**Bench texture analyzer: product brief**

**Who needs it and why**
- Food laboratories press, bite and stretch samples to put a number on firmness, stickiness or stretch.
- Long samples such as noodles, dough and cheese need more travel than a short-stroke tester gives.
- The product is a motorised bench force tester. It moves a probe vertically, measures force, and is run from a PC.

**Performance**
- 350 mm usable stroke
- 50 kgf (490 N), in push and in pull
- Up to 10 mm/s, in steps of 0.01 mm or finer
- One test may go from push to pull, with no dead travel as the force reverses
- The force sensor survives an operator driving the probe into the table

**Sample space**
- Dishes up to 180 mm across, centred under the probe
- Open at the front and on both sides
- At least 100 mm between probe thread and table at the bottom of the stroke, for probe and fixture

**Must fit**
- Customers' probes: M6 studs, up to 10 mm long
- Customers' fixtures: two M6 points in the table, 125 mm apart, centred on the probe axis
- 230 V mains through an IEC 60320 C14 inlet, about 20 W in use; USB type B to the PC

**Size and mass**
- Footprint within 350 x 450 mm
- No higher than 700 mm at any carriage position
- Under 16 kg, so that one person can move it

**Safety and environment**
- Dry indoor bench with crumbs and flour about; in use through the working day, mostly far below full force
- Emergency stop within reach of the sample
- Touchable metal earthed
- If power fails, the probe must not drop, even with a 10 kg calibration weight on it

**Making it**
- 100 a year
- Our trade is small-batch machining and sheet metal, with hand assembly
- No moulds or casting patterns; motion and electrical parts are bought

# The design

## What 490 N does to the frame

The force passes from table to probe and back through the frame. A 180 mm dish needs 90 mm of clear radius, so the probe hangs well ahead of whatever guides it. I put its axis 108 mm ahead of the nearest fixed face and 151 mm ahead of the lifting screw.

- Pitching moment on the carriage: 490 x 0.151 = 74 N m, either way.
- Lifting force with a 1.5 kg carriage: 490 + 15 = 505 N.
- Screw speed at 10 mm/s with a 5 mm lead: 120 rpm.

## One column, and a motor beside it

| Choice | Option | At the brief's limits | Result |
|---|---|---|---|
| Frame | Two columns | 180 + 2 x 80 = 340 mm wide; both sides closed | Loses on access |
| | One column | Open on three sides; must carry 74 N m | Chosen |
| Lift | Toothed belt | 505 N on a 7.64 mm radius is 3.9 N m, so a reducer is needed; little holds it without current | Loses |
| | Ball screw, 12 x 5 mm | 0.48 N m at the screw | Chosen |
| Motor | On top, direct | Adds at least 56 mm of height; 0.48 N m is needed, and a NEMA 23 motor of that length gives about 0.45 running | Loses |
| | Under the column, direct | 80 mm of motor and shaft need a higher pedestal; again 0.48 N m is needed | Loses |
| | Behind, 2:1 belt | Fits in the control box; 0.25 N m is needed | Chosen |

The height adds up as 27 mm to the table, 75 mm of pedestal, 512 mm of column and a 6 mm cap: 620 mm. The pedestal holds the belt stage, and the brake in the 30 mm under it. The control box stands behind the column.

## Finding 350 mm of stroke in 512 mm of column

Two 26 mm bearing blocks, buffers standing 7 mm proud at each end and a 76 mm slider leave 512 - 52 - 14 - 76 = 370 mm. The limit sensors trip 7 mm beyond each end of the usable stroke, and the buffers follow 3 mm later.

Two size 15 miniature rails carry four blocks, 43 mm apart in height. Each block sees about 74 / 0.043 / 2 = 860 N; this size is rated for several kilonewtons.

The slider passes through the gaps between column and front cover, and its wings reach round the cover to the carriage plate. The cover can then stay fixed over screw and rails.

## Torque, and no dead travel at reversal

At 490 N the motor must give (505 x 0.005 / (2π x 0.9) + 0.03) / (2 x 0.97) = 0.25 N m. I count on 0.45 N m running from a 1.2 N m NEMA 23 stepper, which is about 950 N at the probe. One full step moves 5 / 400 = 0.0125 mm, so the driver must microstep; 16 microsteps give 0.0008 mm.

Without current, a 50 kg weight hung from the probe would run down: with the carriage it turns the screw with 505 x 0.005 x 0.9 / 2π = 0.36 N m. A spring-applied brake of 0.5 N m therefore grips the screw's lower end when the current is cut. It sits on the screw and not on the motor, so with the current off it holds even if the belt breaks. With the current on, nothing senses a broken belt and a hung weight would run down; an encoder on the screw, not in the model yet, must then cut the brake's current. The brief's 10 kg weight needs 113 x 0.005 x 0.9 / 2π = 0.08 N m.

The ball nut is preloaded to 130 N by oversize balls. The screw's lower end runs in a matched angular contact pair with 200 N of preload, which keeps both rows loaded to about 2.8 x 200 = 560 N. The upper bearing floats.

In pull, about 450 mm of screw is in compression at the top of the stroke. With a 9 mm core and pinned ends it buckles near π² x 210,000 x 322 / 450² = 3.3 kN.

## Arm and load cell

The arm is 33 x 39 x 145 mm, hollowed from below for a 50 kg beam cell. At the back of the hollow the moment is 490 x 0.101 = 49 N m and the stress about 15 MPa.

At full current the drive can push about 1,700 N, over three times the cell's rating, so the cell has a stop each way, set to touch at 120%. A set screw above it acts in push, and the head of a hanging screw in pull. Both start 0.3 mm clear.

## Pedestal and table

Four M6 bolts clamp base, two supports, top plate and column in one stack. The supports leave 4 mm beside the large pulley's flange, room for the 2.4 mm belt that hangs on the pulley as the column comes down. The brake stands on the base between them. The pedestal's front hangs from the top plate, 0.4 mm short of the bare table, so it can't hold the top plate off the supports.

## Pieces for 100 a year

| Pieces | Material | Process | What it asks of the shape |
|---|---|---|---|
| Base plate | 6061-T6, 12 mm | Milled, powder coated | Screws from below |
| Pedestal plates, supports, box posts, motor plate | 6061-T6 | Milled, anodised | Flat plates, straight holes |
| Bearing blocks, slider, carriage plate, arm, cap | 6061-T6 | Milled, anodised | Cutter radii in pockets |
| Column body | 6063-T6 | Own extruded profile, sawn, milled | Stock on the rail seats |
| Front cover | 6063-T6 | Own extruded profile, sawn, drilled | One constant section |
| Motor posts | 6061-T6 | Turned | Plain rounds |
| Bearing retainer, collars | 11SMnPb30 | Turned, blackened | Round, few steps |
| Probe adapter | Stainless 303 | Turned, flats milled | Thread relief |
| Sensor flag, cell spacer | Stainless 304 | Laser; flag bent | One thickness |
| Hood, box front, strips, rear panel | 5052-H32, 2 mm | Laser, powder coated; hood rolled, front and strips welded in | Large bends, flat inserts |
| Chassis plate, small covers, name plate | 5052-H32 | Laser | Flat |
| Controller board | FR4 | Etched, parts soldered on | Flat, holes for standoffs |

The two profiles need extrusion dies but no moulds. A year uses only about 51 m of each.

Bought parts are the screw, rails, bearings, motor, brake, belt and pulleys, load cell, drag chain, power supply, driver, switches and connectors.

## A moving load-cell lead

The lead leaves the arm's side, joins a plug in a pocket of the carriage plate, and runs through a drag chain to a round plug on the pedestal. The chain bends at 27 mm, against its least radius of 18 mm. Nylon clips grip the lead in the arm, in the pocket and at both chain ends, so pull doesn't reach the cell or the small plug.

Mains goes only from the inlet to the 24 V supply. One contact of the stop button cuts the motor driver's 24 V; a second tells the controller and, without its program, cuts the brake's current. The controller's program, which the model doesn't show, must switch the motor on before it lets the brake go.

## Assembly and service

1. Build the column flat: rails, blocks, slider, screw, bearing blocks, bearings. Run the slider to both ends, then tighten the nut's flange, so the screw centres the nut.
2. Add sensors, cover, cap, pedestal top and large pulley, and bond the brake's hub to the screw's end.
3. Stand the brake loosely on the base with 24 V on its coil, hang the belt on the large pulley, and lower the column so that the hub enters the brake. Tie the column to the base, then tighten the brake's screws. Fit the motor, and tension the belt in the motor plate's slots.
4. Close the pedestal, set the box over its posts, and fit the chassis and rear panel from behind.
5. Fit arm, flag, chain and plugs. Set limits and overload stops, test the earth and the brake, and calibrate.

The electrics are reached by taking off the rear panel. A new belt also needs the pedestal's sides and front off, the column's leads unplugged from the board, the tie bolts out and the column lifted 35 mm, so that the belt passes between screw and brake.

## Check against the brief

| Target | Verdict |
|---|---|
| 350 mm stroke | Met; 370 mm between buffers |
| 490 N push and pull at 10 mm/s | Met by calculation; 0.25 N m needed, 0.45 counted on |
| 0.01 mm steps | Met as commanded, 0.0008 mm; position under load to be tested |
| No dead travel at reversal | To be tested; nut and bearings are preloaded, but the belt's tooth play must be worked out first |
| Force sensor survives a crash | To be tested; a stop each way |
| 180 mm dish, three sides open | Met; 108 mm to the pedestal |
| 100 mm under the probe thread | Met; 114 mm at the bottom |
| M6 probes and fixtures | Met; thread 11.5 mm deep, points 125 mm apart |
| C14 inlet, USB type B | Met |
| About 20 W | To be tested, with the brake's coil drawing 24 x 0.3 = 7.2 W too; the motor's and supply's losses are still to be worked out; vent slots, no fan |
| 350 x 450 mm footprint | Met; 300 x 400 mm |
| 700 mm height | Met; 620 mm to the cap, about 632 mm over the chain's loop at the top |
| Under 16 kg | Met; 14.3 kg |
| Emergency stop | Met; on the box front, left of the column, 178 mm behind the probe axis and 88 mm to its side |
| Touchable metal earthed | Not shown for carriage and arm, which touch the frame only through greased bearings and need an earth lead through the chain; the rest to be tested on each machine |
| No drop with 10 kg | Met by calculation; 0.08 N m needed, 0.5 held by the brake; to be tested with 50 kg before release. The motor's detent isn't counted on |
| Crumbs, daily use | To be tested |

Weak spots that stay open:
- There is no encoder, so a lost step goes unseen until the next reference run. Until the screw has one, the controller must ask for that run after every overload or stop.
- The column's side gaps are open; only the guide blocks' wipers and the lower bearings' shields keep crumbs out. The ball nut must be ordered with wipers too and the upper bearing with shields, and the gaps need brush strips if crumbs still get in.
- The table gives by an estimated 0.23 mm under the probe at full force, still to be measured. Calibration must take this out.
- Above about 2.8 x 130 = 364 N the nut's preload is relieved and its stiffness changes.
- Several board plugs share a pole count, so all the board's leads but the USB's need checking before first power-up, and again whenever they have been unplugged. Before release, each needs a pole count or connector type of its own.

design.py (build123d, millimetres) builds the pieces and their assembly, and ends with product, the parts list, where each made piece names the folder of its shop programs. Its other words: bodies: what moves as one, the first standing still; joins: how the copies of a body hold; joints: a tree, each at 0 in the pose drawn; stops: copies that meet at the end of a range; loops: pins that close a linkage; couples: gears, screws, belts and cables; cables: drawn only; order: each copy with the way it comes from, and how far; show: about six seconds of the product at work; in_place: wound, tied or threaded where it sits; carries: the load of its use; yearly: how many are made in a year; spec: the ratings, loads, sizes and flows of such a product; drives: what moves each axis; tools: tool points with their payload; unit: two parts of one bought reducer or screw. Part 1 of 3:

FILE: design.py
"""Long-stroke texture analyzer: one vertical ball-screw axis, 350 mm usable stroke, 50 kgf."""

import math
from functools import cache

from build123d import *


UP, DOWN, LEFT, RIGHT, FRONT, BACK = (0, 0, 1), (0, 0, -1), (-1, 0, 0), (1, 0, 0), (0, -1, 0), (0, 1, 0)
ON_FLOOR, HANGING = (Align.CENTER, Align.CENTER, Align.MIN), (Align.CENTER, Align.CENTER, Align.MAX)


def pair(a, b):
    return [(-a, b), (a, b)]


def four(a, b, middle=0):
    return pair(a, middle - b) + pair(a, middle + b)


# ---------------------------------------------------------------- screws and holes
PITCH = {2.5: 0.45, 3: 0.5, 4: 0.7, 5: 0.8, 6: 1, 10: 1, 12: 1}  # M10 and M12 are fine threads
CLEARANCE = {2.5: 2.9, 3: 3.4, 4: 4.5, 5: 5.5, 6: 6.6}
COUNTERBORE = {3: (6, 3.5), 4: (8, 4.4), 5: (9.5, 5.5), 6: (11, 7)}  # diameter, depth
CAP_HEAD = {3: (5.5, 2.5), 4: (7, 3), 5: (8.5, 4), 6: (10, 5)}  # ISO 4762: head, key
SUNK_HEAD = {2.5: (5.6, 1.5), 3: (6.72, 2), 4: (8.96, 2.5), 6: (13.44, 4)}  # ISO 10642: head, key
BUTTON_HEAD = {4: (7.6, 0.35, 2.2, 3.1, 2.5), 5: (9.5, 0.41, 2.75, 3.8, 3)}  # ISO 7380: head, rim, height, crown, key
THREAD_DEPTH = {2.5: 5, 3: 8, 4: 11.5, 5: 13, 6: 12}  # blind holes
SHORT_M3, SHORT_M4, SHORT_M5 = 6, 7.5, 9.5  # where the metal is thin
CHIP_ROOM = 3  # pitches drilled past the thread
DRILL_POINT = 140
EDGE, LEAD_IN = 0.5, 0.3
DOWEL_D, DOWEL_L, DOWEL_DEPTH = 4, 10, 6  # ISO 2338 m6
DOWEL_TIGHT, DOWEL_LOOSE, DOWEL_SLOT = 3.98, 4.03, 5  # a pair is pressed into one piece, and slips into a hole and a slot of the other
REAM_STOCK, REAM_SHORT = 0.2, 0.5
WASHER_T, TOOTHED_T = 0.8, 0.5  # M4
CLINCH_HOLE = 4.2  # M3 self-clinching nuts and standoffs
P_CLIP_W, P_CLIP_T, P_CLIP_REACH, P_CLIP_HOLE = 6, 0.8, 6, 3.2  # nylon P-clips: width, wall, screw to lead, screw hole
P_CLIP_TAILS = 2 * P_CLIP_T
CELL_GRIP, CHAIN_GRIP = 2.4, 3.2  # their bores when screwed shut: each squeezes its sheath, of 3 or 3.8, by 0.6

# ---------------------------------------------------------------- base
FOOT_D, FOOT_H, FOOT_WEB = 30, 15, 6
FEET = four(115, 165)
BASE_W, BASE_D, BASE_T, BASE_R, BASE_EDGE = 300, 400, 12, 10, 1
TABLE = FOOT_H + BASE_T
PROBE_Y = -83
FIXTURE_PITCH = 125
FIXTURES = pair(FIXTURE_PITCH / 2, PROBE_Y)  # M6, plugged by flush screws

# ---------------------------------------------------------------- pedestal
PLATE_T = 10
PED_W, PED_D, PED_H, PED_Y = 180, 90, 75, 25
PED_IN, PED_CLEAR, PED_TOP = PED_W - 2 * PLATE_T, PED_H - PLATE_T, TABLE + PED_H
MID_PLATE = PLATE_T / 2
SIDE_TO_TOP = [(y, PED_H - MID_PLATE) for y in (MID_PLATE, PED_D - MID_PLATE)]
SIDE_TO_FRONT = [(MID_PLATE, z) for z in (MID_PLATE, PED_CLEAR - MID_PLATE)]
TOP_SCREW_X = 60
SIDE_FOOT_Y = (15, 75)  # screws from below
FRONT_PLAY = 0.4  # the front hangs from the top plate and the sides, so far over the bare table: 0.3 over its paint
LABEL_W, LABEL_H, LABEL_R, LABEL_DEPTH, LABEL_T, LABEL_PLAY = 93, 32, 2, 1, 0.5, 0.5
SCREW_Y = 68  # the ball screw's axis; the column's pieces are measured from it
GLANDS = [(-60, 24), (-60, -1)]  # M10 x 1
SOCKET_AT = (71, 28)  # M12 x 1
TIE_X, TIE_FRONT, TIE_BACK = 28, -3, 40  # four M6 bolts tie base, supports, top plate and column
TIES = pair(TIE_X, TIE_FRONT) + pair(TIE_X, TIE_BACK)
SUPPORT_T, SUPPORT_L, SUPPORT_Y, SUPPORT_DOWEL = 12, 56, (TIE_FRONT + TIE_BACK) / 2, 9
SUPPORT_TIES = [(0, y - SUPPORT_Y) for y in (TIE_FRONT, TIE_BACK)]
SUPPORT_PINS = [(0, -SUPPORT_DOWEL), (0, SUPPORT_DOWEL)]
SUPPORT_DOWELS = four(TIE_X, SUPPORT_DOWEL, SUPPORT_Y)
TOP_DOWELS = SUPPORT_DOWELS[::3]  # in the left support's slot and the right one's hole

# ---------------------------------------------------------------- column
BODY_W, BODY_D, BODY_L, BODY_WALL = 80, 47, 512, 6.5
COLUMN_MID, COLUMN_TOP = PED_TOP + BODY_L / 2, PED_TOP + BODY_L
SEAT_Y, SEAT_EDGE, SEAT_RELIEF, SEAT_WALL, KEY_W, RIB_H = 33.5, 25, 1, 6, 19, 3  # rail seats and the rib between
KEY_H = 1.5  # the rib is milled down to this under each bearing block, which stops on the step, flush with the column's end
WALL_RELIEF, WALL_RELIEF_YS = 0.5, (12, 15)  # the walls stand back from the guide blocks
BACK_WALL, MID_VOID_W, SIDE_VOID_W = 3, 16, 11
GROOVE_Y, GROOVE_W, SLOT_DEPTH = 24.5, 5.5, 4.2  # cable groove between two M3 T-slots
SLOT_PITCH, SLOT_MOUTH, SLOT_W, SLOT_LIP = 19, 3.4, 5.8, 1.5
SLOT_YS = (GROOVE_Y - SLOT_PITCH / 2, GROOVE_Y + SLOT_PITCH / 2)
PROFILE_R = 0.5
WALL_X = (BODY_W - BODY_WALL) / 2
WALL_SCREWS = pair(WALL_X, 4.5)
CAP_T, CAP_R, CAP_SCREWS = 6, 3, pair(36.5, 4.5) + pair(36.5, 42.5)
COVER_W, COVER_FLAT, COVER_Y, COVER_SHOULDER, COVER_EDGE, COVER_T, COVER_GAP = 67, 45, -20, -14, -9.5, 2.5, 0.3
COVER_SCREW_X, COVER_SCREW_LOW, COVER_SCREW_HIGH, COVER_LINE = 17, 12, 6, (0.8, 0.15)
COVER_SCREWS = pair(COVER_SCREW_X, COVER_SCREW_LOW) + pair(COVER_SCREW_X, BODY_L - COVER_SCREW_HIGH)
END_H, END_W, KEY_PLAY = 26, 66, 0.05  # bearing blocks
RAIL_W, RAIL_H, RAIL_PITCH, RAIL_HOLES, RAIL_SINK = 15, 10, 40, 11, 4.5  # size 15 miniature guide (MGN15)
RAIL_GAP = 1  # at each end, for the tolerance of the cut length
RAIL_X, RAIL_L = (KEY_W + RAIL_W) / 2, BODY_L - 2 * (END_H + RAIL_GAP)
RAIL_ZS = [(k - (RAIL_HOLES - 1) / 2) * RAIL_PITCH for k in range(RAIL_HOLES)]
RAIL_SCREWS = [(x, BODY_L / 2 + z) for x in (-RAIL_X, RAIL_X) for z in RAIL_ZS]
GUIDE_W, GUIDE_H, GUIDE_L, GUIDE_STEEL, GUIDE_LIFT, GUIDE_HOLES = 32, 16, 42.1, 26.7, 4, four(12.5, 10)  # MGN15C
GUIDES = four(RAIL_X, 21.5)
END_NOSE = [(21, COVER_Y + COVER_T), (29, -13), (END_W / 2, -4)]  # clears the inside of the cover
END_SCREWS = four(17, 6.5, END_H / 2)
END_SCREWS_BODY = END_SCREWS + [(x, BODY_L - z) for x, z in END_SCREWS]
BUFFER_D, BUFFER_HOLE, BUFFER_PROUD, BUFFER_SEAT, BUFFERS = 8, 7.5, 7, 5, pair(26.5, 9)
FIXED_BEARING, FLOAT_BEARING = (10, 15.1, 26, 8), (8, 12.5, 22, 7)  # 7000 pair and 608: bore, inner ring, outside, width
FIXED_SHOULDER, FLOAT_SHOULDER = 21, 18
THRUST_RELIEF, SHIELD_SINK = 23, 0.5  # a 7000's outer ring is thin at its front face; the pair is matched with these faces together (DF)
RETAINER_D, RETAINER_T, RETAINER_SPIGOT, RETAINER_PCD, PILOT_PLAY = 38, 5, 2, 32, 0.05
FIXED_DEPTH = RETAINER_SPIGOT + 2 * FIXED_BEARING[3] - 0.5  # the retainer closes the gap ground between the outer rings, which sets the pair's preload, before its flange can seat
COLLAR_D, COLLAR_L, COLLAR_BORE = 14, 7, 10.03
LOCK_NUT_AF, LOCK_NUT_T = 16, 8
CLIP_ROOM_D, CLIP_ROOM_H, FLOAT_DEPTH, CLIP_GROOVE, CLIP_T = 28, 4, 12, 6, 0.7
SCREW_D, SCREW_LEAD, SCREW_END_D = 12, 5, 8
NUT_D, NUT_L, NUT_FLANGE, NUT_FLATS, NUT_FLANGE_T, NUT_PCD = 24, 31, 40, 30, 10, 32  # 1205 flanged nut
NUT_ROOM_W, NUT_ROOM_D, NUT_ROOM_Y, NUT_ROOM_H, NUT_ROOM_R = 42, 44, 17, 9.5, 7  # the flange runs into the upper block


def bolt_square(pcd):
    return four(*[pcd / 2 * math.cos(math.radians(45))] * 2)


RETAINER_SCREWS, NUT_SCREWS = bolt_square(RETAINER_PCD), bolt_square(NUT_PCD)
FIXED_Z = PED_TOP + FIXED_DEPTH - 2 * FIXED_BEARING[3]
RETAINER_Z = FIXED_Z - RETAINER_SPIGOT
LOCK_NUT_Z = FIXED_Z - COLLAR_L - LOCK_NUT_T
SHOULDER_Z = PED_TOP + FIXED_DEPTH + COLLAR_L
FLOAT_Z = COLUMN_TOP - CLIP_ROOM_H - FLOAT_BEARING[3]

# ---------------------------------------------------------------- carriage, measured from the screw's axis and the slider's middle
CARRIAGE_Z = 357
SLIDER_W, SLIDER_L, WING_T, WING_Y = 88, 76, 9, -22
BRIDGE_FRONT, BRIDGE_BACK, BOSS_W, BOSS_Y, SLIDER_FOOT_W, SLIDER_BACK = -8, -1.5, 40, -16, 65, SEAT_Y - GUIDE_H
SCREW_PASSAGE, NUT_SEAT_DEPTH, INNER_SEAT = 14, 22, 2
NUT_PLAY = 0.5  # the nut floats in its seat until the screw, in both its bearings, has centred it
DATUM_X, DATUM_W, DATUM_H = GUIDE_W / 2 - RAIL_X, 1.7, 2  # a shoulder between the guide blocks bears on the left pair's reference sides
GUIDE_SCREWS = [(x + u, z + v) for x, z in GUIDES for u, v in GUIDE_HOLES]
OUTER_GUIDE_SCREWS = [p for p in GUIDE_SCREWS if abs(p[0]) > RAIL_X]
INNER_GUIDE_SCREWS = [p for p in GUIDE_SCREWS if abs(p[0]) < RAIL_X]
WING_SCREW_X, WING_SCREW_PITCH = 40, 30
WING_SCREWS = [p for k in (-1, 0, 1) for p in pair(WING_SCREW_X, k * WING_SCREW_PITCH)]
WING_DOWELS = [(-WING_SCREW_X, 19), (WING_SCREW_X, -19)]
CROSS_LEFT, CROSS_RIGHT, CROSS_CORNER = -47.5, 90, 9
CROSS_BACK = SCREW_Y + WING_Y
CROSS_FRONT = CROSS_BACK - PLATE_T
LID_LEFT, LID_TOP, LID_R, LID_CORNER, LID_T, LID_PLAY = 49.5, 11, 4, 2.5, 2, 0.4
LID_SCREWS = [(54, 6.5), (86, 6.5), (54, -33.5)]
LID_GROMMET, GROMMET_HOLE, GROMMET_D, GROMMET_LIP, GROMMET_BARB = (75, -24), 8, 11, 1.5, 1  # the cell's plug passes the holes, and the grommets are slit
LID_BORE, LEAD_SLANT = 5, 30  # the cell's lead rises through the cover's grommet at this angle, and lies down on the pocket's floor
JUNCTION_AT, JUNCTION_W, JUNCTION_H, JUNCTION_DEPTH, JUNCTION_R, JUNCTION_CORNER = (72, -16.5), 29, 37, 8, 4, 7  # pocket for the cell's plug and its lead's clip
JUNCTION_CLIP = (LID_GROMMET[0] + P_CLIP_REACH, -12.5)  # the clip's screw, in a clinch nut behind the pocket's floor
OUTLET_AT, OUTLET_W, OUTLET_H = (65.5, -1), 9, 19  # from the pocket to the drag chain
CELL_PLUG_AT = (63, -16)  # beside the grommet, with room below it for the cell's cores and for unplugging
ARM_W, ARM_H, ARM_L, ARM_NOSE, ARM_DROP = 33, 39, 145, 4, 33  # ARM_DROP: its underside below the slider's middle
ARM_Z = CARRIAGE_Z - ARM_DROP
ARM_PROBE = PROBE_Y - CROSS_FRONT  # the arm is measured from its root and underside
ARM_SCREWS, ARM_DOWELS = four(9, 12, ARM_H / 2), pair(9, ARM_H / 2)
BAY_W, BAY_FRONT, BAY_BACK, BAY_H, BAY_R = 22, -131, -18, 23.5, 5  # the load cell's bay
BAY_RIB_Y, BAY_RIB_W = -41.5, 7  # a rib across the bay, just behind the cell, carries the clip of its lead
HATCH_W, HATCH_FRONT, HATCH_BACK, HATCH_R, HATCH_HOLE = 28, -141, -8, 4.5, 17
HATCH_SCREWS = [*pair(8, HATCH_FRONT + 5), (0, HATCH_BACK - 5)]  # the rear one lies between the arm's screws
CELL_L, CELL_W, CELL_H, CELL_NOSE, CELL_HOLE_PITCH = 80, 15, 15, 8, 15
CELL_HOLES = [(0, CELL_L - CELL_NOSE - 7 - k * CELL_HOLE_PITCH) for k in (0, 1)]  # from the probe's axis
FLEXURE_Y, FLEXURE_PITCH, FLEXURE_D, FLEXURE_SLOT = CELL_L / 2 - CELL_NOSE, 16, 10, 4
SPACER_L, SPACER_Y, STEEL_T = 24, sum(y for _, y in CELL_HOLES) / 2, 1.5
CELL_Z = BAY_H - STEEL_T - CELL_H
OVERLOAD_L, OVERLOAD_GAP = 8, 0.3  # both stops are set to meet the cell at 120% of its rating; in push, a set screw under the flush plug
PULL_STOP_Y, PULL_STOP_L, PULL_STOP_HOLE = 13, 25, 7  # in pull, the head of an M5 screw that hangs from the arm, clear through the cell's free end
LEAD_EXIT = (-28, CELL_Z + CELL_H / 2)  # in the arm's right wall
BAY_RIB_Z = LEAD_EXIT[1] + CELL_GRIP / 2 + P_CLIP_T
ARM_CLIP = (P_CLIP_REACH, BAY_RIB_Y, BAY_RIB_Z)  # the clip's screw
BAY_ROOMS = [(BAY_FRONT, BAY_RIB_Y - BAY_RIB_W / 2), (BAY_RIB_Y + BAY_RIB_W / 2, BAY_BACK)]  # for the cell, and for the bend of its lead
ADAPTER_D, ADAPTER_AF, ADAPTER_L, ADAPTER_FLAT_L, ADAPTER_STUD, ADAPTER_THREAD, ADAPTER_ROOM = 14, 10, 16, 6, 9, 11.5, 2  # M6 probe thread, for studs up to 10 long
RELIEF_D, RELIEF_W = 4.6, 2
FLAG_T, FLAG_H, FLAG_FOOT_H, FLAG_R, FLAG_Y, FLAG_OUT, FLAG_TIP, FLAG_FOOT_Y = 2, 16, 30, 2, -14, 15, 9.5, -1.5
FLAG_SCREWS = [(-5.5, -11), (-5.5, 11)]
FLAG_EAR_Y = -9.5
STROKE, OVERRUN = 350, 7  # the usable stroke; the flag's edge cuts a limit sensor's beam so far beyond each end, and the buffers stand 3 further on
SENSOR_REACH = STROKE / 2 + OVERRUN + FLAG_H / 2
SENSOR_W, SENSOR_T, SENSOR_BASE, FORK_W, FORK_GAP, FORK_L, SENSOR_DROP, SENSOR_PLUG_L = 26, 7, 6.5, 13.5, 5, 15.5, 12, 4
SENSOR_ZS = (COLUMN_MID + SENSOR_REACH, COLUMN_MID - SENSOR_REACH)
TRAVEL = BODY_L / 2 - END_H - BUFFER_PROUD - SLIDER_L / 2
LIFT_RANGE = [COLUMN_MID - TRAVEL - CARRIAGE_Z, COLUMN_MID + TRAVEL - CARRIAGE_Z]

# ---------------------------------------------------------------- belt stage: HTD 3M, 16 to 32 teeth
BELT_PITCH, BELT_LENGTH, BELT_W, BELT_BACK, BELT_LINE = 3, 255, 15, 1.2, 0.38
MOTOR_TEETH, MOTOR_HUB_D, MOTOR_RIM_D = 16, 18, 18
SCREW_TEETH, SCREW_HUB_D, SCREW_RIM_D = 32, 20, 36  # leaves 4 to each column support, room for the belt, 2.4 thick, that hangs on it as the column comes down
PULLEY_Z, PULLEY_FACE, PULLEY_RIM, PULLEY_HUB = 57, 16, 1, 7
SET_SCREW_Z = PULLEY_FACE + 2 * PULLEY_RIM + PULLEY_HUB / 2
SHAFT_FLAT = 0.5
BRAKE_D, BRAKE_H, BRAKE_BORE, BRAKE_THREAD, BRAKE_SCREWS = 40, 26, 15, 9, bolt_square(28)  # stands on the base between the column supports, under the screw's pulley
BRAKE_HUB_Z, BRAKE_HUB_AF, BRAKE_HUB_L = TABLE + 10, 12, 12
MOTOR_W, MOTOR_L, MOTOR_FLANGE, MOTOR_PILOT, MOTOR_SHAFT, MOTOR_SHAFT_L = 57, 56, 5, 38.1, 6.35, 24  # NEMA 23
MOTOR_SCREWS = four(47.14 / 2, 47.14 / 2)
MOUNT_W, MOUNT_D, MOUNT_T, MOUNT_R, MOUNT_SLOT = 92, 60, 6, 4, 10  # pushed forward in its slots, the motor lets the belt over its pulley's flange
POST_D, POST_L, POSTS = 10, 56, four(38, 20)
MOTOR_Z = TABLE + POST_L + MOUNT_T


def pitch_radius(teeth):
    return teeth * BELT_PITCH / math.pi / 2


FREE_SPAN = BELT_LENGTH - BELT_PITCH * (MOTOR_TEETH + SCREW_TEETH) / 2
MOTOR_Y = SCREW_Y + (FREE_SPAN + math.sqrt(FREE_SPAN**2 - 8 * (pitch_radius(SCREW_TEETH) - pitch_radius(MOTOR_TEETH)) ** 2)) / 4

# ---------------------------------------------------------------- control box, measured from the table's middle line
SHEET_T = 2
BOX_W, BOX_H, BOX_R, BOX_Y = 234, 328, 20, 115.5
BOX_D, BOX_IN = BASE_D / 2 - BOX_Y, BOX_W - 2 * SHEET_T
PANEL_RECESS, PANEL_PLAY, PANEL_HOLE = 3, 0.6, 4  # nothing on the rear panel passes the hood; its holes allow for the welded strips
PANEL_Y = BASE_D / 2 - PANEL_RECESS - SHEET_T
NOTCH_W, NOTCH_H, NOTCH_R = 152, 62, 7  # belt and leads pass from the pedestal
BOX_POST_W, BOX_POST_GAP, BOX_POST_FEET, BOX_POST_EARTH = 39, 0.5, (-32, -20), -25  # from the hood's inside
BOX_POST_Y = BOX_Y + SHEET_T + BOX_POST_GAP + MID_PLATE
HOOD_SCREW_ZS, HOOD_HOLE, HEAD_ROOT = (6.5, 70), 6.2, 5.4  # the countersink runs on into the post
STOP_AT, STOP_HOLE, POWER_AT, POWER_HOLE = (-88, 189), 22.3, (-88, 298), 19.2
STRIP_W, STRIP_L, STRIP_Z, STRIP_X, STRIP_HOLES = 16, 290, 155, 107, (-130, 0, 130)  # carry the rear panel
PANEL_SCREWS = [p for z in STRIP_HOLES for p in pair(STRIP_X, STRIP_Z + z)]
INLET_AT, INLET_CUT, INLET_PITCH, INLET_FLANGE = (70, 48), (27.5, 47.5), 36, 2.5  # IEC 60320 C14 with fuses and mains switch
USB_AT, USB_CUT, USB_PITCH = (-70, 48), (13, 12), 28  # USB type B
CHASSIS_LEFT, CHASSIS_RIGHT, CHASSIS_LOW, CHASSIS_HIGH, CHASSIS_R = -70, 97, 120, 324, 4  # comes out backward, over the motor and between the strips
CHASSIS_SCREWS, CHASSIS_STANDOFF = four(30, 97, (CHASSIS_LOW + CHASSIS_HIGH) / 2), 12  # on standoffs that the column hides
CHASSIS_Y = BOX_Y + CHASSIS_STANDOFF + SHEET_T
SUPPLY_AT, SUPPLY_SIZE, SUPPLY_PITCH = (54, 264), (82, 99, 30), 55
DRIVER_AT, DRIVER_SIZE, DRIVER_PITCH, DRIVER_FLANGE = (-22, 262), (96, 56, 21), 87, 3
BOARD_AT, BOARD_W, BOARD_H, BOARD_T, BOARD_R, BOARD_HOLES, STANDOFF_L = (-19, 166), 100, 70, 1.6, 3, four(45.5, 30.5), 8
PANEL_EARTH, CHASSIS_EARTH, BOX_EARTH, LUG_T, LUG_L = (70, 115), (68, 165), (34, 92), 0.8, 16  # M4 studs
VENT_L, VENT_W = 30, 3
VENTS = [(x, z + 7 * k) for z, xs in ((20, (-18, 18)), (300, (-54, -18, 18, 54))) for x in xs for k in range(3)]
XH_PITCH, XH_H, XH_PLUG_H = 2.5, 7, 10  # JST XH
SOCKETS = {"J1": (2, 33, 28), "J5": (2, -12, 28), "J9": (2, -24, 28), "J6": (4, 8, 28), "J3": (3, -33, -28), "J4": (3, -19, -28), "J7": (5, -3, -28), "J2": (4, 30, -28), "J8": (2, 14, -28)}  # poles, x, y on the board


def about(centre, offsets):
    return [(centre[0] + a, centre[1] + b) for a, b in offsets]


INLET_SCREWS, USB_SCREWS = about(INLET_AT, pair(INLET_PITCH / 2, 0)), about(USB_AT, pair(USB_PITCH / 2, 0))
SUPPLY_SCREWS = about(SUPPLY_AT, [(0, -SUPPLY_PITCH / 2), (0, SUPPLY_PITCH / 2)])
DRIVER_STUDS, STANDOFFS = about(DRIVER_AT, [(0, -DRIVER_PITCH / 2), (0, DRIVER_PITCH / 2)]), about(BOARD_AT, BOARD_HOLES)

# ---------------------------------------------------------------- drag chain: 10 x 20 inside, its bend rolls at half the carriage's speed
CHAIN_X, CHAIN_W, CHAIN_H, CHAIN_IN, CHAIN_PITCH, CHAIN_LINKS, CHAIN_PIN, CHAIN_PLAY, CHAIN_BAR = 76, 27, 15, 20, 20, 17, 5, 0.2, 2.5
CHAIN_LEAST_R = 18
CHAIN_BAR_L, CHAIN_BAR_EDGE, CHAIN_END_L, CHAIN_END_HOLES = 9, 1, 27, (13, 21)
CHAIN_WINDOW, CHAIN_SEAM, CHAIN_RIBS, CHAIN_RIB_PITCH = 1.8, 0.5, 7, 2.4  # a three-cornered pocket in each cheek, the seams of the bar that opens, the other bar's ribbed edge
CHAIN_DIMPLE = (3.5, 0.3)  # in the middle of the bar that opens: diameter, depth
CHAIN_MOVING, CHAIN_FIXED = (CROSS_BACK + CHAIN_H / 2, CARRIAGE_Z + 43), (BOX_Y - CHAIN_H / 2, 353)  # the end pins: y, z
CHAIN_R = (CHAIN_FIXED[0] - CHAIN_MOVING[0]) / 2
CHAIN_SCREWS_MOVING = [(CHAIN_X, CHAIN_MOVING[1] - CARRIAGE_Z - s) for s in CHAIN_END_HOLES]
CHAIN_SCREWS_FIXED = [(CHAIN_X, CHAIN_FIXED[1] - TABLE - s) for s in CHAIN_END_HOLES]

# ---------------------------------------------------------------- what is screwed to the base from below
BASE_BRAKE = about((0, SCREW_Y), BRAKE_SCREWS)
BASE_TIES, BASE_DOWELS, BASE_POSTS = about((0, SCREW_Y), TIES), about((0, SCREW_Y), SUPPORT_DOWELS), about((0, MOTOR_Y), POSTS)
BASE_SCREWS = [p for y in SIDE_FOOT_Y for p in pair((PED_W - PLATE_T) / 2, PED_Y + y)] + [p for x in BOX_POST_FEET for p in pair(BOX_IN / 2 + x, BOX_POST_Y)]
TOP_Y = PED_Y - SCREW_Y  # the top plate's front edge from the screw's axis
TOP_SCREWS = pair(TOP_SCREW_X, TOP_Y + MID_PLATE)
TOP_EDGE_SCREWS = [(TOP_Y + y, -MID_PLATE) for y, _ in SIDE_TO_TOP]
CROSS_ARM_SCREWS, CROSS_ARM_DOWELS = about((0, -ARM_DROP), ARM_SCREWS), about((0, -ARM_DROP), ARM_DOWELS)


# ================================================================ features
def on_x(x, pattern):
    return [(x, y, z) for y, z in pattern]


def on_y(y, pattern):
    return [(x, y, z) for x, z in pattern]


def on_z(z, pattern):
    return [(x, y, z) for x, y in pattern]


def facing(way, points, origin=(0, 0, 0)):
    """A place at each point whose z axis points that way."""
    return [Plane(Vector(p) + Vector(origin), x_dir=BACK if way[0] else RIGHT, z_dir=way).location for p in points]


def mirrored(half):
    return [*half, *((-x, y) for x, y in reversed(half))]


def tap_drill(d):
    return round(d - PITCH[d], 2)


def drilled(d, depth):
    """A blind hole with the drill's point."""
    Cylinder(d / 2, depth, align=HANGING, mode=Mode.SUBTRACT)
    with Locations((0, 0, -depth)):
        Cone(0, d / 2, d / 2 / math.tan(math.radians(DRILL_POINT / 2)), align=HANGING, mode=Mode.SUBTRACT)


def bored(d, depth, lead_in=0):
    Cylinder(d / 2, depth, align=HANGING, mode=Mode.SUBTRACT)
    if lead_in:
        Cone(d / 2, d / 2 + lead_in, lead_in, align=HANGING, mode=Mode.SUBTRACT)


def tapped(d, depth=None, room=CHIP_ROOM):
    depth = depth or THREAD_DEPTH[d]
    drilled(tap_drill(d), depth + room * PITCH[d])
    bored(d, depth, LEAD_IN)


def counterbored(d, through, depth=None):
    bored(CLEARANCE[d], through)
    bored(COUNTERBORE[d][0], depth or COUNTERBORE[d][1], LEAD_IN)


def countersunk(d, through, hole=None):
    hole = hole or CLEARANCE[d]
    bored(hole, through, (SUNK_HEAD[d][0] - hole) / 2)


def dowel_hole(d=DOWEL_TIGHT):
    drilled(DOWEL_D - REAM_STOCK, DOWEL_DEPTH + REAM_SHORT)
    bored(d, DOWEL_DEPTH, LEAD_IN)


def dowel_seats(way, points, along=None):
    """Where a pair of dowels slips in: a hole, and a slot that takes up their pitch."""
    hole, slot = map(Vector, points)
    with Locations(facing(way, [hole])):
        dowel_hole(DOWEL_LOOSE)
    with BuildSketch(Plane(slot, x_dir=along or slot - hole, z_dir=way)) as section:
        SlotOverall(DOWEL_SLOT, DOWEL_LOOSE)
    extrude(section.sketch, -DOWEL_DEPTH, dir=way, mode=Mode.SUBTRACT)


def blank(outline, thickness, plane=Plane.XY, edge=EDGE):
    """A plate from plane along its normal, with the edges of both faces broken."""
    with BuildPart() as plate:
        extrude(plane * outline, thickness, dir=plane.z_dir)
        faces = plate.faces().filter_by(plane)
        chamfer([e for f in faces for e in f.outer_wire().edges()], edge)
    return plate.part


def oblong(x0, x1, y0, y1):
    """A rectangle with broken corners."""
    with BuildSketch() as outline:
        with Locations(((x0 + x1) / 2, (y0 + y1) / 2)):
            Rectangle(x1 - x0, y1 - y0)
        chamfer(outline.vertices(), EDGE)
    return outline.sketch


def turned(profile):
    """A solid of revolution about z from (radius, z) corners."""
    with BuildPart() as part:
        with BuildSketch(Plane.XZ):
            Polygon(*profile, align=None)
        revolve(axis=Axis.Z)
    return part.part


# ================================================================ base and pedestal
def make_base_plate():
    """Origin: the middle of the table."""
    with BuildSketch() as outline:
        RectangleRounded(BASE_W, BASE_D, BASE_R)
    with BuildPart() as base:
        add(blank(outline.sketch, BASE_T, Plane.XY.offset(-BASE_T), BASE_EDGE))
        with Locations(facing(UP, on_z(0, FIXTURES))):
            countersunk(6, BASE_T, hole=6)
        with Locations(facing(UP, on_z(0, BASE_DOWELS))):
            dowel_hole()
        for d, pattern in ((6, BASE_TIES), (5, BASE_SCREWS), (4, BASE_POSTS), (3, BASE_BRAKE)):
            with Locations(facing(DOWN, on_z(-BASE_T, pattern))):
                counterbored(d, BASE_T)
        with Locations(facing(DOWN, on_z(-BASE_T, FEET))):
            tapped(4, SHORT_M4)
    return base.part


def make_right_side():
    """Origin: the lower front corner of the inner face."""
    with BuildPart() as side:
        add(blank(oblong(0, PED_D, 0, PED_H), PLATE_T, Plane.YZ))
        with Locations(facing(RIGHT, on_x(PLATE_T, SIDE_TO_TOP + SIDE_TO_FRONT))):
            counterbored(4, PLATE_T)
        with Locations(facing(DOWN, [(MID_PLATE, y, 0) for y in SIDE_FOOT_Y])):
            tapped(5)
    return side.part


def make_left_side():
    with BuildPart() as side:
        add(make_right_side())
        mirror(about=Plane.YZ, mode=Mode.REPLACE)
    return side.part


def make_pedestal_front():
    """No screw ties it to the base. Origin: on the table, under the middle of the front face."""
    with BuildPart() as front:
        add(blank(oblong(-PED_IN / 2, PED_IN / 2, FRONT_PLAY, PED_CLEAR), PLATE_T, Plane.XZ.offset(-PLATE_T)))
        with BuildSketch(Plane.XZ):
            with Locations((0, PED_CLEAR / 2)):
                RectangleRounded(LABEL_W, LABEL_H, LABEL_R)
        extrude(amount=-LABEL_DEPTH, mode=Mode.SUBTRACT)
        with Locations(facing(LEFT, on_x(-PED_IN / 2, SIDE_TO_FRONT)) + facing(RIGHT, on_x(PED_IN / 2, SIDE_TO_FRONT))):
            tapped(4)
        with Locations(facing(UP, on_z(PED_CLEAR, pair(TOP_SCREW_X, MID_PLATE)))):
            tapped(4)
    return front.part


def make_name_plate():
    with BuildPart() as plate:
        with BuildSketch():
            RectangleRounded(LABEL_W - 2 * LABEL_PLAY, LABEL_H - 2 * LABEL_PLAY, LABEL_R)
        extrude(amount=LABEL_T)
    return plate.part


def make_pedestal_top():
    """Origin: where the ball screw's axis meets the upper face."""
    with BuildPart() as top:
        add(blank(oblong(-PED_IN / 2, PED_IN / 2, TOP_Y, TOP_Y + PED_D), PLATE_T, Plane.XY.offset(-PLATE_T)))
        bored(RETAINER_D + PILOT_PLAY, PLATE_T, EDGE)  # centres the column by its bearing retainer
        with Locations(on_z(0, TOP_SCREWS)):
            counterbored(4, PLATE_T)
        with Locations(on_z(0, TIES)):
            bored(CLEARANCE[6], PLATE_T)
        with Locations(on_z(0, GLANDS)):
            bored(10, PLATE_T, LEAD_IN)
        with Locations(SOCKET_AT):
            bored(12, PLATE_T, LEAD_IN)
        with Locations(facing(DOWN, on_z(-PLATE_T, WALL_SCREWS))):
            counterbored(4, PLATE_T)
        with Locations(facing(DOWN, on_z(-PLATE_T, TOP_DOWELS))):
            dowel_hole()
        with Locations(facing(LEFT, on_x(-PED_IN / 2, TOP_EDGE_SCREWS)) + facing(RIGHT, on_x(PED_IN / 2, TOP_EDGE_SCREWS))):
            tapped(4)
    return top.part


def make_column_support():
    """Origin: the middle of its foot."""
    with BuildPart() as support:
        Box(SUPPORT_T, SUPPORT_L, PED_CLEAR, align=ON_FLOOR)
        for way, z, pins, along in ((UP, PED_CLEAR, SUPPORT_PINS[::-1], RIGHT), (DOWN, 0, SUPPORT_PINS, BACK)):
            with Locations(facing(way, on_z(z, SUPPORT_TIES))):
                bored(CLEARANCE[6], PED_CLEAR, LEAD_IN)
            dowel_seats(way, on_z(z, pins), along)
    return support.part


def make_box_post():
    """Takes two of the hood's screws, and is made fast to the base once they have drawn it to the hood. Origin: the middle of its outer face's lower edge."""
    with BuildPart() as post:
        add(blank(oblong(-BOX_POST_W, 0, 0, PED_H), PLATE_T, Plane.XZ.offset(-MID_PLATE)))
        with Locations(facing(RIGHT, [(0, 0, z) for z in HOOD_SCREW_ZS])):
            tapped(4)
            bored(4, 1, (HEAD_ROOT - 4) / 2)
        with Locations(facing(DOWN, [(x, 0, 0) for x in BOX_POST_FEET])):
            tapped(5)
        with Locations((BOX_POST_EARTH, 0, PED_H)):
            tapped(4)
    return post.part


def make_motor_plate():
    """The slots tension the belt. Origin: the motor's axis on the upper face."""
    with BuildSketch() as outline:
        RectangleRounded(MOUNT_W, MOUNT_D, MOUNT_R)
    with BuildPart() as plate:
        add(blank(outline.sketch, MOUNT_T, Plane.XY.offset(-MOUNT_T)))
        with BuildSketch():
            with Locations(POSTS):
                SlotCenterToCenter(MOUNT_SLOT, CLEARANCE[4], rotation=90)
        extrude(amount=-MOUNT_T, mode=Mode.SUBTRACT)
        bored(MOTOR_PILOT + PILOT_PLAY, MOUNT_T, EDGE)  # NEMA 23 pilot
        with Locations(MOTOR_SCREWS):
            bored(4, MOUNT_T, LEAD_IN)
    return plate.part


def make_motor_post():
    with BuildPart() as post:
        Cylinder(POST_D / 2, POST_L, align=ON_FLOOR)
        chamfer(post.edges().filter_by(GeomType.CIRCLE), EDGE)
        with Locations(facing(UP, [(0, 0, POST_L)]) + facing(DOWN, [(0, 0, 0)])):
            tapped(4)
    return post.part


# ================================================================ column
def body_section(stock=0):
    """The column's extrusion; stock is what the die leaves on the rail seats."""
    side, inside, floor, seat, key = BODY_W / 2, BODY_W / 2 - BODY_WALL, SEAT_Y + SEAT_RELIEF, SEAT_Y - stock, KEY_W / 2 + stock
    wall = [(inside + WALL_RELIEF, floor), (inside + WALL_RELIEF, WALL_RELIEF_YS[1]), (inside, WALL_RELIEF_YS[0]), (inside, 0), (side, 0), (side, BODY_D)]
    with BuildSketch() as section:
        Polygon(*mirrored([(key, SEAT_Y - RIB_H), (key, seat), (SEAT_EDGE, seat), (SEAT_EDGE, floor), *wall]), align=None)
        with Locations(pair(side, GROOVE_Y)):
            Rectangle(2 * SLOT_DEPTH, GROOVE_W, mode=Mode.SUBTRACT)
        for y in SLOT_YS:
            with Locations(pair(side, y)):
                Rectangle(2 * SLOT_DEPTH, SLOT_MOUTH, mode=Mode.SUBTRACT)
            with Locations(pair(side - (SLOT_LIP + SLOT_DEPTH) / 2, y)):
                Rectangle(SLOT_DEPTH - SLOT_LIP, SLOT_W, mode=Mode.SUBTRACT)
        fillet([v for v in section.vertices() if abs(v.X) > SEAT_EDGE + 1], PROFILE_R)
        with Locations((0, BODY_D - BACK_WALL)):
            RectangleRounded(MID_VOID_W, BODY_D - BACK_WALL - floor - 1, 1.5, align=(Align.CENTER, Align.MAX), mode=Mode.SUBTRACT)
        with Locations(pair(RAIL_X, BODY_D - BACK_WALL)):
            RectangleRounded(SIDE_VOID_W, BODY_D - BACK_WALL - SEAT_Y - SEAT_WALL, 1.5, align=(Align.CENTER, Align.MAX), mode=Mode.SUBTRACT)
    return section.sketch


END_SCREW_SINK = BODY_D - SEAT_Y - SEAT_WALL + 0.2


def make_column_body():
    """Origin: the ball screw's axis at the column's foot."""
    with BuildPart() as body:
        extrude(body_section(), BODY_L, dir=UP)
        with Locations(on_y(SEAT_Y - KEY_H, [(0, 0), (0, BODY_L - END_H)])):
            Box(2 * SEAT_EDGE, RIB_H, END_H, align=(Align.CENTER, Align.MAX, Align.MIN), mode=Mode.SUBTRACT)
        with Locations(facing(FRONT, on_y(SEAT_Y, RAIL_SCREWS))):
            bored(3, SEAT_WALL + 1, LEAD_IN)
        with Locations(facing(BACK, on_y(BODY_D, END_SCREWS_BODY))):
            counterbored(5, BODY_D - SEAT_Y, END_SCREW_SINK)
        with Locations(facing(DOWN, on_z(0, pair(TIE_X, TIE_BACK)))):
            tapped(6)
        with Locations(facing(DOWN, on_z(0, WALL_SCREWS))):
            tapped(4)
        with Locations(on_z(BODY_L, CAP_SCREWS)):
            tapped(2.5)
    return body.part


def cover_section():
    outer = [(COVER_FLAT / 2, COVER_Y), (COVER_W / 2, COVER_SHOULDER), (COVER_W / 2, COVER_EDGE)]
    slope = math.atan2(COVER_SHOULDER - COVER_Y, (COVER_W - COVER_FLAT) / 2)
    inner = [(COVER_W / 2 - COVER_T, COVER_EDGE), (COVER_W / 2 - COVER_T, COVER_SHOULDER + COVER_T * math.tan(math.pi / 4 - slope / 2)), (COVER_FLAT / 2 - COVER_T * math.tan(slope / 2), COVER_Y + COVER_T)]
    with BuildSketch() as section:
        Polygon(*mirrored(outer + inner), align=None)
        fillet(section.vertices(), PROFILE_R)
        with Locations(pair(COVER_SCREW_X, COVER_Y)):
            Polygon((-COVER_LINE[0], 0), (COVER_LINE[0], 0), (0, COVER_LINE[1]), align=None, mode=Mode.SUBTRACT)  # the die's drill lines
    return section.sketch


def make_front_cover():
    """Origin: as the column body."""
    with BuildPart() as cover:
        extrude(Plane.XY.offset(COVER_GAP) * cover_section(), BODY_L - 2 * COVER_GAP, dir=UP)
        with Locations(facing(FRONT, on_y(COVER_Y, COVER_SCREWS))):
            bored(CLEARANCE[4], COVER_T)
    return cover.part


def cap_outline():
    with BuildSketch() as outline:
        Polygon(*mirrored([(COVER_FLAT / 2, COVER_Y), (COVER_W / 2, COVER_SHOULDER), (COVER_W / 2, 0), (BODY_W / 2, 0), (BODY_W / 2, BODY_D)]), align=None)
        fillet([v for v in outline.vertices() if abs(v.Y) < 0.1 and abs(v.X) < WALL_X], CAP_R)
        fillet([v for v in outline.vertices() if abs(v.X) > WALL_X], 2 * PROFILE_R)
    return outline.sketch


def make_top_cap():
    with BuildPart() as cap:
        add(blank(cap_outline(), CAP_T))
        with Locations(on_z(CAP_T, CAP_SCREWS)):
            countersunk(2.5, CAP_T)
    return cap.part


def end_outline():
    with BuildSketch() as outline:
        Polygon(*mirrored([*END_NOSE, (END_W / 2, SEAT_Y)]), align=None)
    return outline.sketch


def end_block():
    """What both bearing blocks share: a groove keys them to the rib between the rails, and its end stops on the rib's step."""
    with BuildPart() as block:
        extrude(end_outline(), END_H, dir=UP)
        with Locations((0, SEAT_Y, 0)):
            Box(KEY_W + KEY_PLAY, 2 * (KEY_H + EDGE), END_H, align=ON_FLOOR, mode=Mode.SUBTRACT)
        chamfer([e for e in block.edges().filter_by(Axis.Z).group_by(Axis.Y)[-1] if abs(e.center().X) < KEY_W], LEAD_IN)
        with Locations(facing(BACK, on_y(SEAT_Y, END_SCREWS))):
            tapped(5)
    return block.part


def make_lower_block():
    with BuildPart() as block:
        add(end_block())
        with Locations(facing(DOWN, [(0, 0, 0)])):
            bored(FIXED_SHOULDER, END_H)
            bored(FIXED_BEARING[2], FIXED_DEPTH, EDGE)  # 26 H7
        with Locations(facing(DOWN, on_z(0, RETAINER_SCREWS))):
            tapped(3)
        with Locations(facing(DOWN, on_z(0, pair(TIE_X, TIE_FRONT)))):
            tapped(6)
        with Locations(facing(FRONT, on_y(COVER_Y + COVER_T, pair(COVER_SCREW_X, COVER_SCREW_LOW)))):
            tapped(4, SHORT_M4)
        with Locations(on_z(END_H, BUFFERS)):
            bored(BUFFER_HOLE, BUFFER_SEAT, LEAD_IN)
    return block.part


def make_upper_block():
    with BuildPart() as block:
        add(end_block())
        with BuildSketch():
            with Locations((0, NUT_ROOM_Y)):
                RectangleRounded(NUT_ROOM_W, NUT_ROOM_D, NUT_ROOM_R, align=(Align.CENTER, Align.MAX))
        extrude(amount=NUT_ROOM_H, mode=Mode.SUBTRACT)
        with Locations((0, 0, END_H)):
            bored(FLOAT_SHOULDER, END_H)
            bored(CLIP_ROOM_D, CLIP_ROOM_H)
        with Locations((0, 0, END_H - CLIP_ROOM_H)):
            bored(FLOAT_BEARING[2], FLOAT_DEPTH - CLIP_ROOM_H, EDGE)  # 22 H7, the outer ring floats
        with Locations(facing(FRONT, on_y(COVER_Y + COVER_T, pair(COVER_SCREW_X, END_H - COVER_SCREW_HIGH)))):
            tapped(4, SHORT_M4)
        with Locations(facing(DOWN, on_z(0, BUFFERS))):
            bored(BUFFER_HOLE, BUFFER_SEAT, LEAD_IN)
    return block.part


RETAINER_NOSE = FIXED_BEARING[2] - 2 * PILOT_PLAY


def make_bearing_retainer():
    """Origin: the middle of the flange's upper face."""
    with BuildPart() as ring:
        Cylinder(RETAINER_D / 2, RETAINER_T, align=HANGING)
        Cylinder(RETAINER_NOSE / 2, RETAINER_SPIGOT, align=ON_FLOOR)
        ends = ring.edges().filter_by(GeomType.CIRCLE).group_by(Axis.Z)
        chamfer(ends[0] + ends[-1], EDGE)
        Hole(FIXED_SHOULDER / 2)
        with Locations(RETAINER_SCREWS):
            Hole(CLEARANCE[3] / 2)
    return ring.part


def make_bearing_collar():
    with BuildPart() as collar:
        Cylinder(COLLAR_D / 2, COLLAR_L, align=ON_FLOOR)
        Hole(COLLAR_BORE / 2)
        chamfer(collar.edges().filter_by(GeomType.CIRCLE), LEAD_IN)
    return collar.part

# ================================================================ carriage
def make_slider():
    """Its wings reach round the cover. Origin: the screw's axis at half its length."""
    wing = SLIDER_W / 2 - WING_T
    with BuildPart() as slider:
        with BuildSketch():
            Polygon(*mirrored([(BOSS_W / 2, BOSS_Y), (BOSS_W / 2, BRIDGE_FRONT), (wing, BRIDGE_FRONT), (wing, WING_Y), (SLIDER_W / 2, WING_Y), (SLIDER_W / 2, BRIDGE_BACK), (SLIDER_FOOT_W / 2, BRIDGE_BACK), (SLIDER_FOOT_W / 2, SLIDER_BACK)]), align=None)
        extrude(amount=SLIDER_L / 2, both=True)
        with Locations((DATUM_X, SLIDER_BACK, 0)):
            Box(DATUM_W, DATUM_H, SLIDER_L, align=(Align.MIN, Align.MIN, Align.CENTER))
        chamfer(slider.edges().filter_by(Axis.Z).group_by(Axis.Y)[-1], LEAD_IN)
        with Locations((0, 0, SLIDER_L / 2)):
            bored(SCREW_PASSAGE, SLIDER_L)
            bored(NUT_D + NUT_PLAY, NUT_SEAT_DEPTH, EDGE)
        with Locations(on_z(SLIDER_L / 2, NUT_SCREWS)):
            tapped(4)
        with Locations(facing(FRONT, on_y(BRIDGE_FRONT, OUTER_GUIDE_SCREWS))):
            counterbored(3, SLIDER_BACK - BRIDGE_FRONT)
        with Locations(facing(FRONT, on_y(BOSS_Y, INNER_GUIDE_SCREWS))):
            counterbored(3, SLIDER_BACK - BOSS_Y, SLIDER_BACK - BOSS_Y - INNER_SEAT)
        with Locations(facing(FRONT, on_y(WING_Y, WING_SCREWS))):
            tapped(4)
        with Locations(facing(FRONT, on_y(WING_Y, WING_DOWELS))):
            dowel_hole()
        with Locations(facing(LEFT, on_x(-SLIDER_W / 2, FLAG_SCREWS))):
            tapped(3, SHORT_M3)
    return slider.part


def cross_corners(left, top):
    low = -SLIDER_L / 2
    return [(left, low), (CROSS_RIGHT - CROSS_CORNER, low), (CROSS_RIGHT, low + CROSS_CORNER), (CROSS_RIGHT, top), (left, top)]


def cross_outline():
    with BuildSketch() as outline:
        Polygon(*cross_corners(CROSS_LEFT, SLIDER_L / 2), align=None)
        chamfer([v for v in outline.vertices() if v.X < 0 or v.Y > 0], EDGE)
    return outline.sketch


def make_carriage_plate():
    """Origin: on the back face, at the slider's middle."""
    with BuildPart() as plate:
        add(blank(cross_outline(), PLATE_T, Plane.XZ))
        with BuildSketch(Plane.XZ.offset(PLATE_T)):
            with Locations((LID_LEFT, LID_TOP)):
                RectangleRounded(SLIDER_L, SLIDER_L, LID_R, align=(Align.MIN, Align.MAX))
        extrude(amount=-LID_T, mode=Mode.SUBTRACT)
        with BuildSketch(Plane.XZ.offset(PLATE_T)) as pocket:
            with Locations(JUNCTION_AT):
                Rectangle(JUNCTION_W, JUNCTION_H)
            chamfer(pocket.vertices().group_by(Axis.Y)[0].sort_by(Axis.X)[-1], JUNCTION_CORNER)
            fillet(pocket.vertices(), JUNCTION_R)
        extrude(amount=-JUNCTION_DEPTH, mode=Mode.SUBTRACT)
        with BuildSketch(Plane.XZ):
            with Locations(OUTLET_AT):
                SlotOverall(OUTLET_H, OUTLET_W, rotation=90)
        extrude(amount=PLATE_T, mode=Mode.SUBTRACT)
        chamfer(plate.faces().sort_by(Axis.Y)[-1].inner_wires()[0].edges(), EDGE)  # the lead passes this edge
        with Locations(facing(BACK, on_y(0, [JUNCTION_CLIP]))):
            bored(CLINCH_HOLE, PLATE_T - JUNCTION_DEPTH)
        with Locations(facing(FRONT, on_y(-PLATE_T, WING_SCREWS))):
            counterbored(4, PLATE_T)
        with Locations(facing(FRONT, on_y(LID_T - PLATE_T, LID_SCREWS))):
            bored(2.5, PLATE_T, LEAD_IN)
        dowel_seats(FRONT, on_y(-PLATE_T, CROSS_ARM_DOWELS))
        with Locations(facing(BACK, on_y(0, CHAIN_SCREWS_MOVING))):
            bored(3, PLATE_T, LEAD_IN)
        with Locations(facing(BACK, on_y(0, CROSS_ARM_SCREWS))):
            counterbored(5, PLATE_T)
        dowel_seats(BACK, on_y(0, WING_DOWELS))
    return plate.part


def make_junction_cover():
    with BuildPart() as lid:
        with BuildSketch() as outline:
            Polygon(*cross_corners(LID_LEFT + LID_PLAY, LID_TOP - LID_PLAY), align=None)
            chamfer(outline.vertices().group_by(Axis.Y)[-1], LID_CORNER)
            with Locations(LID_GROMMET):
                Circle(GROMMET_HOLE / 2, mode=Mode.SUBTRACT)
        extrude(amount=LID_T)
        with Locations(on_z(LID_T, LID_SCREWS)):
            countersunk(2.5, LID_T)
    return lid.part


def arm_outline():
    with BuildSketch() as outline:
        Rectangle(ARM_W, ARM_L, align=(Align.CENTER, Align.MAX))
        chamfer(outline.vertices().group_by(Axis.Y)[0], ARM_NOSE)
    return outline.sketch


ARM_CELL_SCREWS = about((0, ARM_PROBE), [*CELL_HOLES, (0, PULL_STOP_Y)])


def make_arm():
    """Origin: the middle of the root's lower edge."""
    with BuildPart() as arm:
        add(blank(arm_outline(), ARM_H))
        for width, front, back, radius, depth in ((HATCH_W, HATCH_FRONT, HATCH_BACK, HATCH_R, LID_T), (BAY_W, BAY_FRONT, BAY_BACK, BAY_R, BAY_RIB_Z), *((BAY_W, *room, BAY_R, BAY_H) for room in BAY_ROOMS)):
            with BuildSketch():
                with Locations((0, (front + back) / 2)):
                    RectangleRounded(width, back - front, radius)
            extrude(amount=depth, mode=Mode.SUBTRACT)
        with Locations(facing(DOWN, on_z(BAY_H, ARM_CELL_SCREWS))):
            tapped(5, SHORT_M5)
        with Locations(facing(DOWN, [ARM_CLIP])):
            tapped(3, SHORT_M3)
        with Locations(facing(DOWN, on_z(LID_T, HATCH_SCREWS))):
            tapped(2.5)
        with Locations((0, ARM_PROBE, ARM_H)):
            countersunk(6, ARM_H - BAY_H, hole=6)  # for the overload screw and its plug
        with Locations(facing(BACK, on_y(0, ARM_SCREWS))):
            tapped(5)
        with Locations(facing(BACK, on_y(0, ARM_DOWELS))):
            dowel_hole()
        with Locations(facing(RIGHT, on_x(ARM_W / 2, [LEAD_EXIT]))):
            bored(GROMMET_HOLE, (ARM_W - BAY_W) / 2 + 1, LEAD_IN)
    return arm.part


def make_arm_cover():
    with BuildPart() as lid:
        with BuildSketch():
            with Locations((0, (HATCH_FRONT + HATCH_BACK) / 2)):
                RectangleRounded(HATCH_W - 2 * LID_PLAY, HATCH_BACK - HATCH_FRONT - 2 * LID_PLAY, HATCH_R)
            with Locations((0, ARM_PROBE)):
                Circle(HATCH_HOLE / 2, mode=Mode.SUBTRACT)
        extrude(amount=LID_T)
        with Locations(facing(DOWN, on_z(0, HATCH_SCREWS))):
            countersunk(2.5, LID_T)
    return lid.part


def make_cell_spacer():
    with BuildPart() as spacer:
        with BuildSketch():
            RectangleRounded(CELL_W, SPACER_L, 1)
            with Locations(about((0, -SPACER_Y), CELL_HOLES)):
                Circle(CLEARANCE[5] / 2, mode=Mode.SUBTRACT)
        extrude(amount=STEEL_T)
    return spacer.part


ADAPTER_PROFILE = [(0, ADAPTER_STUD), (2.3, ADAPTER_STUD), (3, ADAPTER_STUD - 0.7), (3, RELIEF_W), (RELIEF_D / 2, RELIEF_W), (RELIEF_D / 2, 0), (ADAPTER_D / 2 - EDGE, 0), (ADAPTER_D / 2, -EDGE), (ADAPTER_D / 2, EDGE - ADAPTER_L), (ADAPTER_D / 2 - EDGE, -ADAPTER_L), (0, -ADAPTER_L)]


def make_probe_adapter():
    """Origin: the shoulder that bears on the load cell."""
    with BuildPart() as adapter:
        add(turned(ADAPTER_PROFILE))
        with BuildSketch(Plane.XY.offset(-ADAPTER_L)):
            Rectangle(2 * ADAPTER_D, ADAPTER_D)
            Rectangle(ADAPTER_AF, ADAPTER_D, mode=Mode.SUBTRACT)  # spanner flats
        extrude(amount=ADAPTER_FLAT_L, mode=Mode.SUBTRACT)
        with Locations(facing(DOWN, [(0, 0, -ADAPTER_L)])):
            tapped(6, ADAPTER_THREAD, ADAPTER_ROOM)
    return adapter.part


FLAG_BACK = GROOVE_Y + FLAG_T / 2


def make_sensor_flag():
    """Origin: on the slider's left face, level with the screw's axis."""
    with BuildPart() as flag:
        with BuildSketch() as strip:
            t, out = FLAG_T, -FLAG_OUT
            Polygon((0, FLAG_FOOT_Y), (-t, FLAG_FOOT_Y), (-t, FLAG_Y + t), (out + t, FLAG_Y + t), (out + t, FLAG_BACK - t), (out + FLAG_TIP, FLAG_BACK - t), (out + FLAG_TIP, FLAG_BACK), (out, FLAG_BACK), (out, FLAG_Y), (0, FLAG_Y), align=None)
            for radius, corners in ((FLAG_R, [(-t, FLAG_Y + t), (out + t, FLAG_Y + t), (out + t, FLAG_BACK - t)]), (FLAG_R + t, [(0, FLAG_Y), (out, FLAG_Y), (out, FLAG_BACK)])):
                fillet([v for v in strip.vertices() if any(math.dist((v.X, v.Y), c) < 0.01 for c in corners)], radius)
        extrude(amount=FLAG_H / 2, both=True)
        with BuildSketch(Plane.YZ):
            with Locations((FLAG_EAR_Y, 0)):
                RectangleRounded(FLAG_FOOT_Y - FLAG_EAR_Y, FLAG_FOOT_H, FLAG_R, align=(Align.MIN, Align.CENTER))
        extrude(amount=-FLAG_T)
        with Locations(facing(LEFT, on_x(-FLAG_T, FLAG_SCREWS))):
            bored(CLEARANCE[3], FLAG_T)
    return flag.part


# ================================================================ control box
def arch(inset):
    """The box's outline, so far inside its skin."""
    with BuildSketch() as outline:
        Rectangle(BOX_W - 2 * inset, BOX_H - inset, align=(Align.CENTER, Align.MIN))
        fillet(outline.vertices().group_by(Axis.Y)[-1], BOX_R - inset)
    return outline.sketch


HOOD_SCREWS = [(BOX_POST_Y - BOX_Y, z) for z in HOOD_SCREW_ZS]


def make_hood():
    """Origin: the middle of the box's lower front edge."""
    with BuildPart() as hood:
        with BuildSketch(Plane.XZ):
            add(arch(0))
            add(arch(SHEET_T), mode=Mode.SUBTRACT)
        extrude(amount=-BOX_D)
        with Locations(facing(LEFT, on_x(-BOX_W / 2, HOOD_SCREWS)) + facing(RIGHT, on_x(BOX_W / 2, HOOD_SCREWS))):
            countersunk(4, SHEET_T, hole=HOOD_HOLE)
    return hood.part


def make_box_front():
    """Welded into the hood and dressed flush."""
    with BuildPart() as front:
        with BuildSketch() as flat:
            add(arch(SHEET_T))
            RectangleRounded(NOTCH_W, 2 * NOTCH_H, NOTCH_R, mode=Mode.SUBTRACT)
            for d, places in ((STOP_HOLE, [STOP_AT]), (POWER_HOLE, [POWER_AT]), (CLINCH_HOLE, CHAIN_SCREWS_FIXED + CHASSIS_SCREWS), (4, [BOX_EARTH])):
                with Locations(places):
                    Circle(d / 2, mode=Mode.SUBTRACT)
        extrude(amount=SHEET_T)
    return front.part


def make_panel_strip():
    with BuildPart() as strip:
        with BuildSketch():
            Rectangle(STRIP_W, STRIP_L)
            with Locations([(0, y) for y in STRIP_HOLES]):
                Circle(CLINCH_HOLE / 2, mode=Mode.SUBTRACT)
        extrude(amount=SHEET_T)
    return strip.part


def make_rear_panel():
    """Comes off for the motor and the electrics, and with the pedestal's sides and front for a new belt, which also needs the column lifted"""
    with BuildPart() as panel:
        with BuildSketch():
            add(arch(SHEET_T + PANEL_PLAY))
            Rectangle(BOX_W, 2 * PANEL_PLAY, mode=Mode.SUBTRACT)
            for d, places in ((PANEL_HOLE, PANEL_SCREWS), (CLEARANCE[3], USB_SCREWS + INLET_SCREWS), (4, [PANEL_EARTH])):
                with Locations(places):
                    Circle(d / 2, mode=Mode.SUBTRACT)
            for place, size in ((INLET_AT, INLET_CUT), (USB_AT, USB_CUT)):
                with Locations(place):
                    RectangleRounded(*size, 1, mode=Mode.SUBTRACT)
            with Locations(VENTS):
                SlotOverall(VENT_L, VENT_W, mode=Mode.SUBTRACT)
        extrude(amount=SHEET_T)
    return panel.part


def make_chassis_plate():
    """Carries supply, driver and controller"""
    with BuildPart() as chassis:
        with BuildSketch():
            with Locations((CHASSIS_LEFT, CHASSIS_LOW)):
                RectangleRounded(CHASSIS_RIGHT - CHASSIS_LEFT, CHASSIS_HIGH - CHASSIS_LOW, CHASSIS_R, align=Align.MIN)
            for d, places in ((CLEARANCE[3], CHASSIS_SCREWS + SUPPLY_SCREWS), (CLINCH_HOLE, STANDOFFS), (3, DRIVER_STUDS), (4, [CHASSIS_EARTH])):
                with Locations(places):
                    Circle(d / 2, mode=Mode.SUBTRACT)
        extrude(amount=SHEET_T)
    return chassis.part
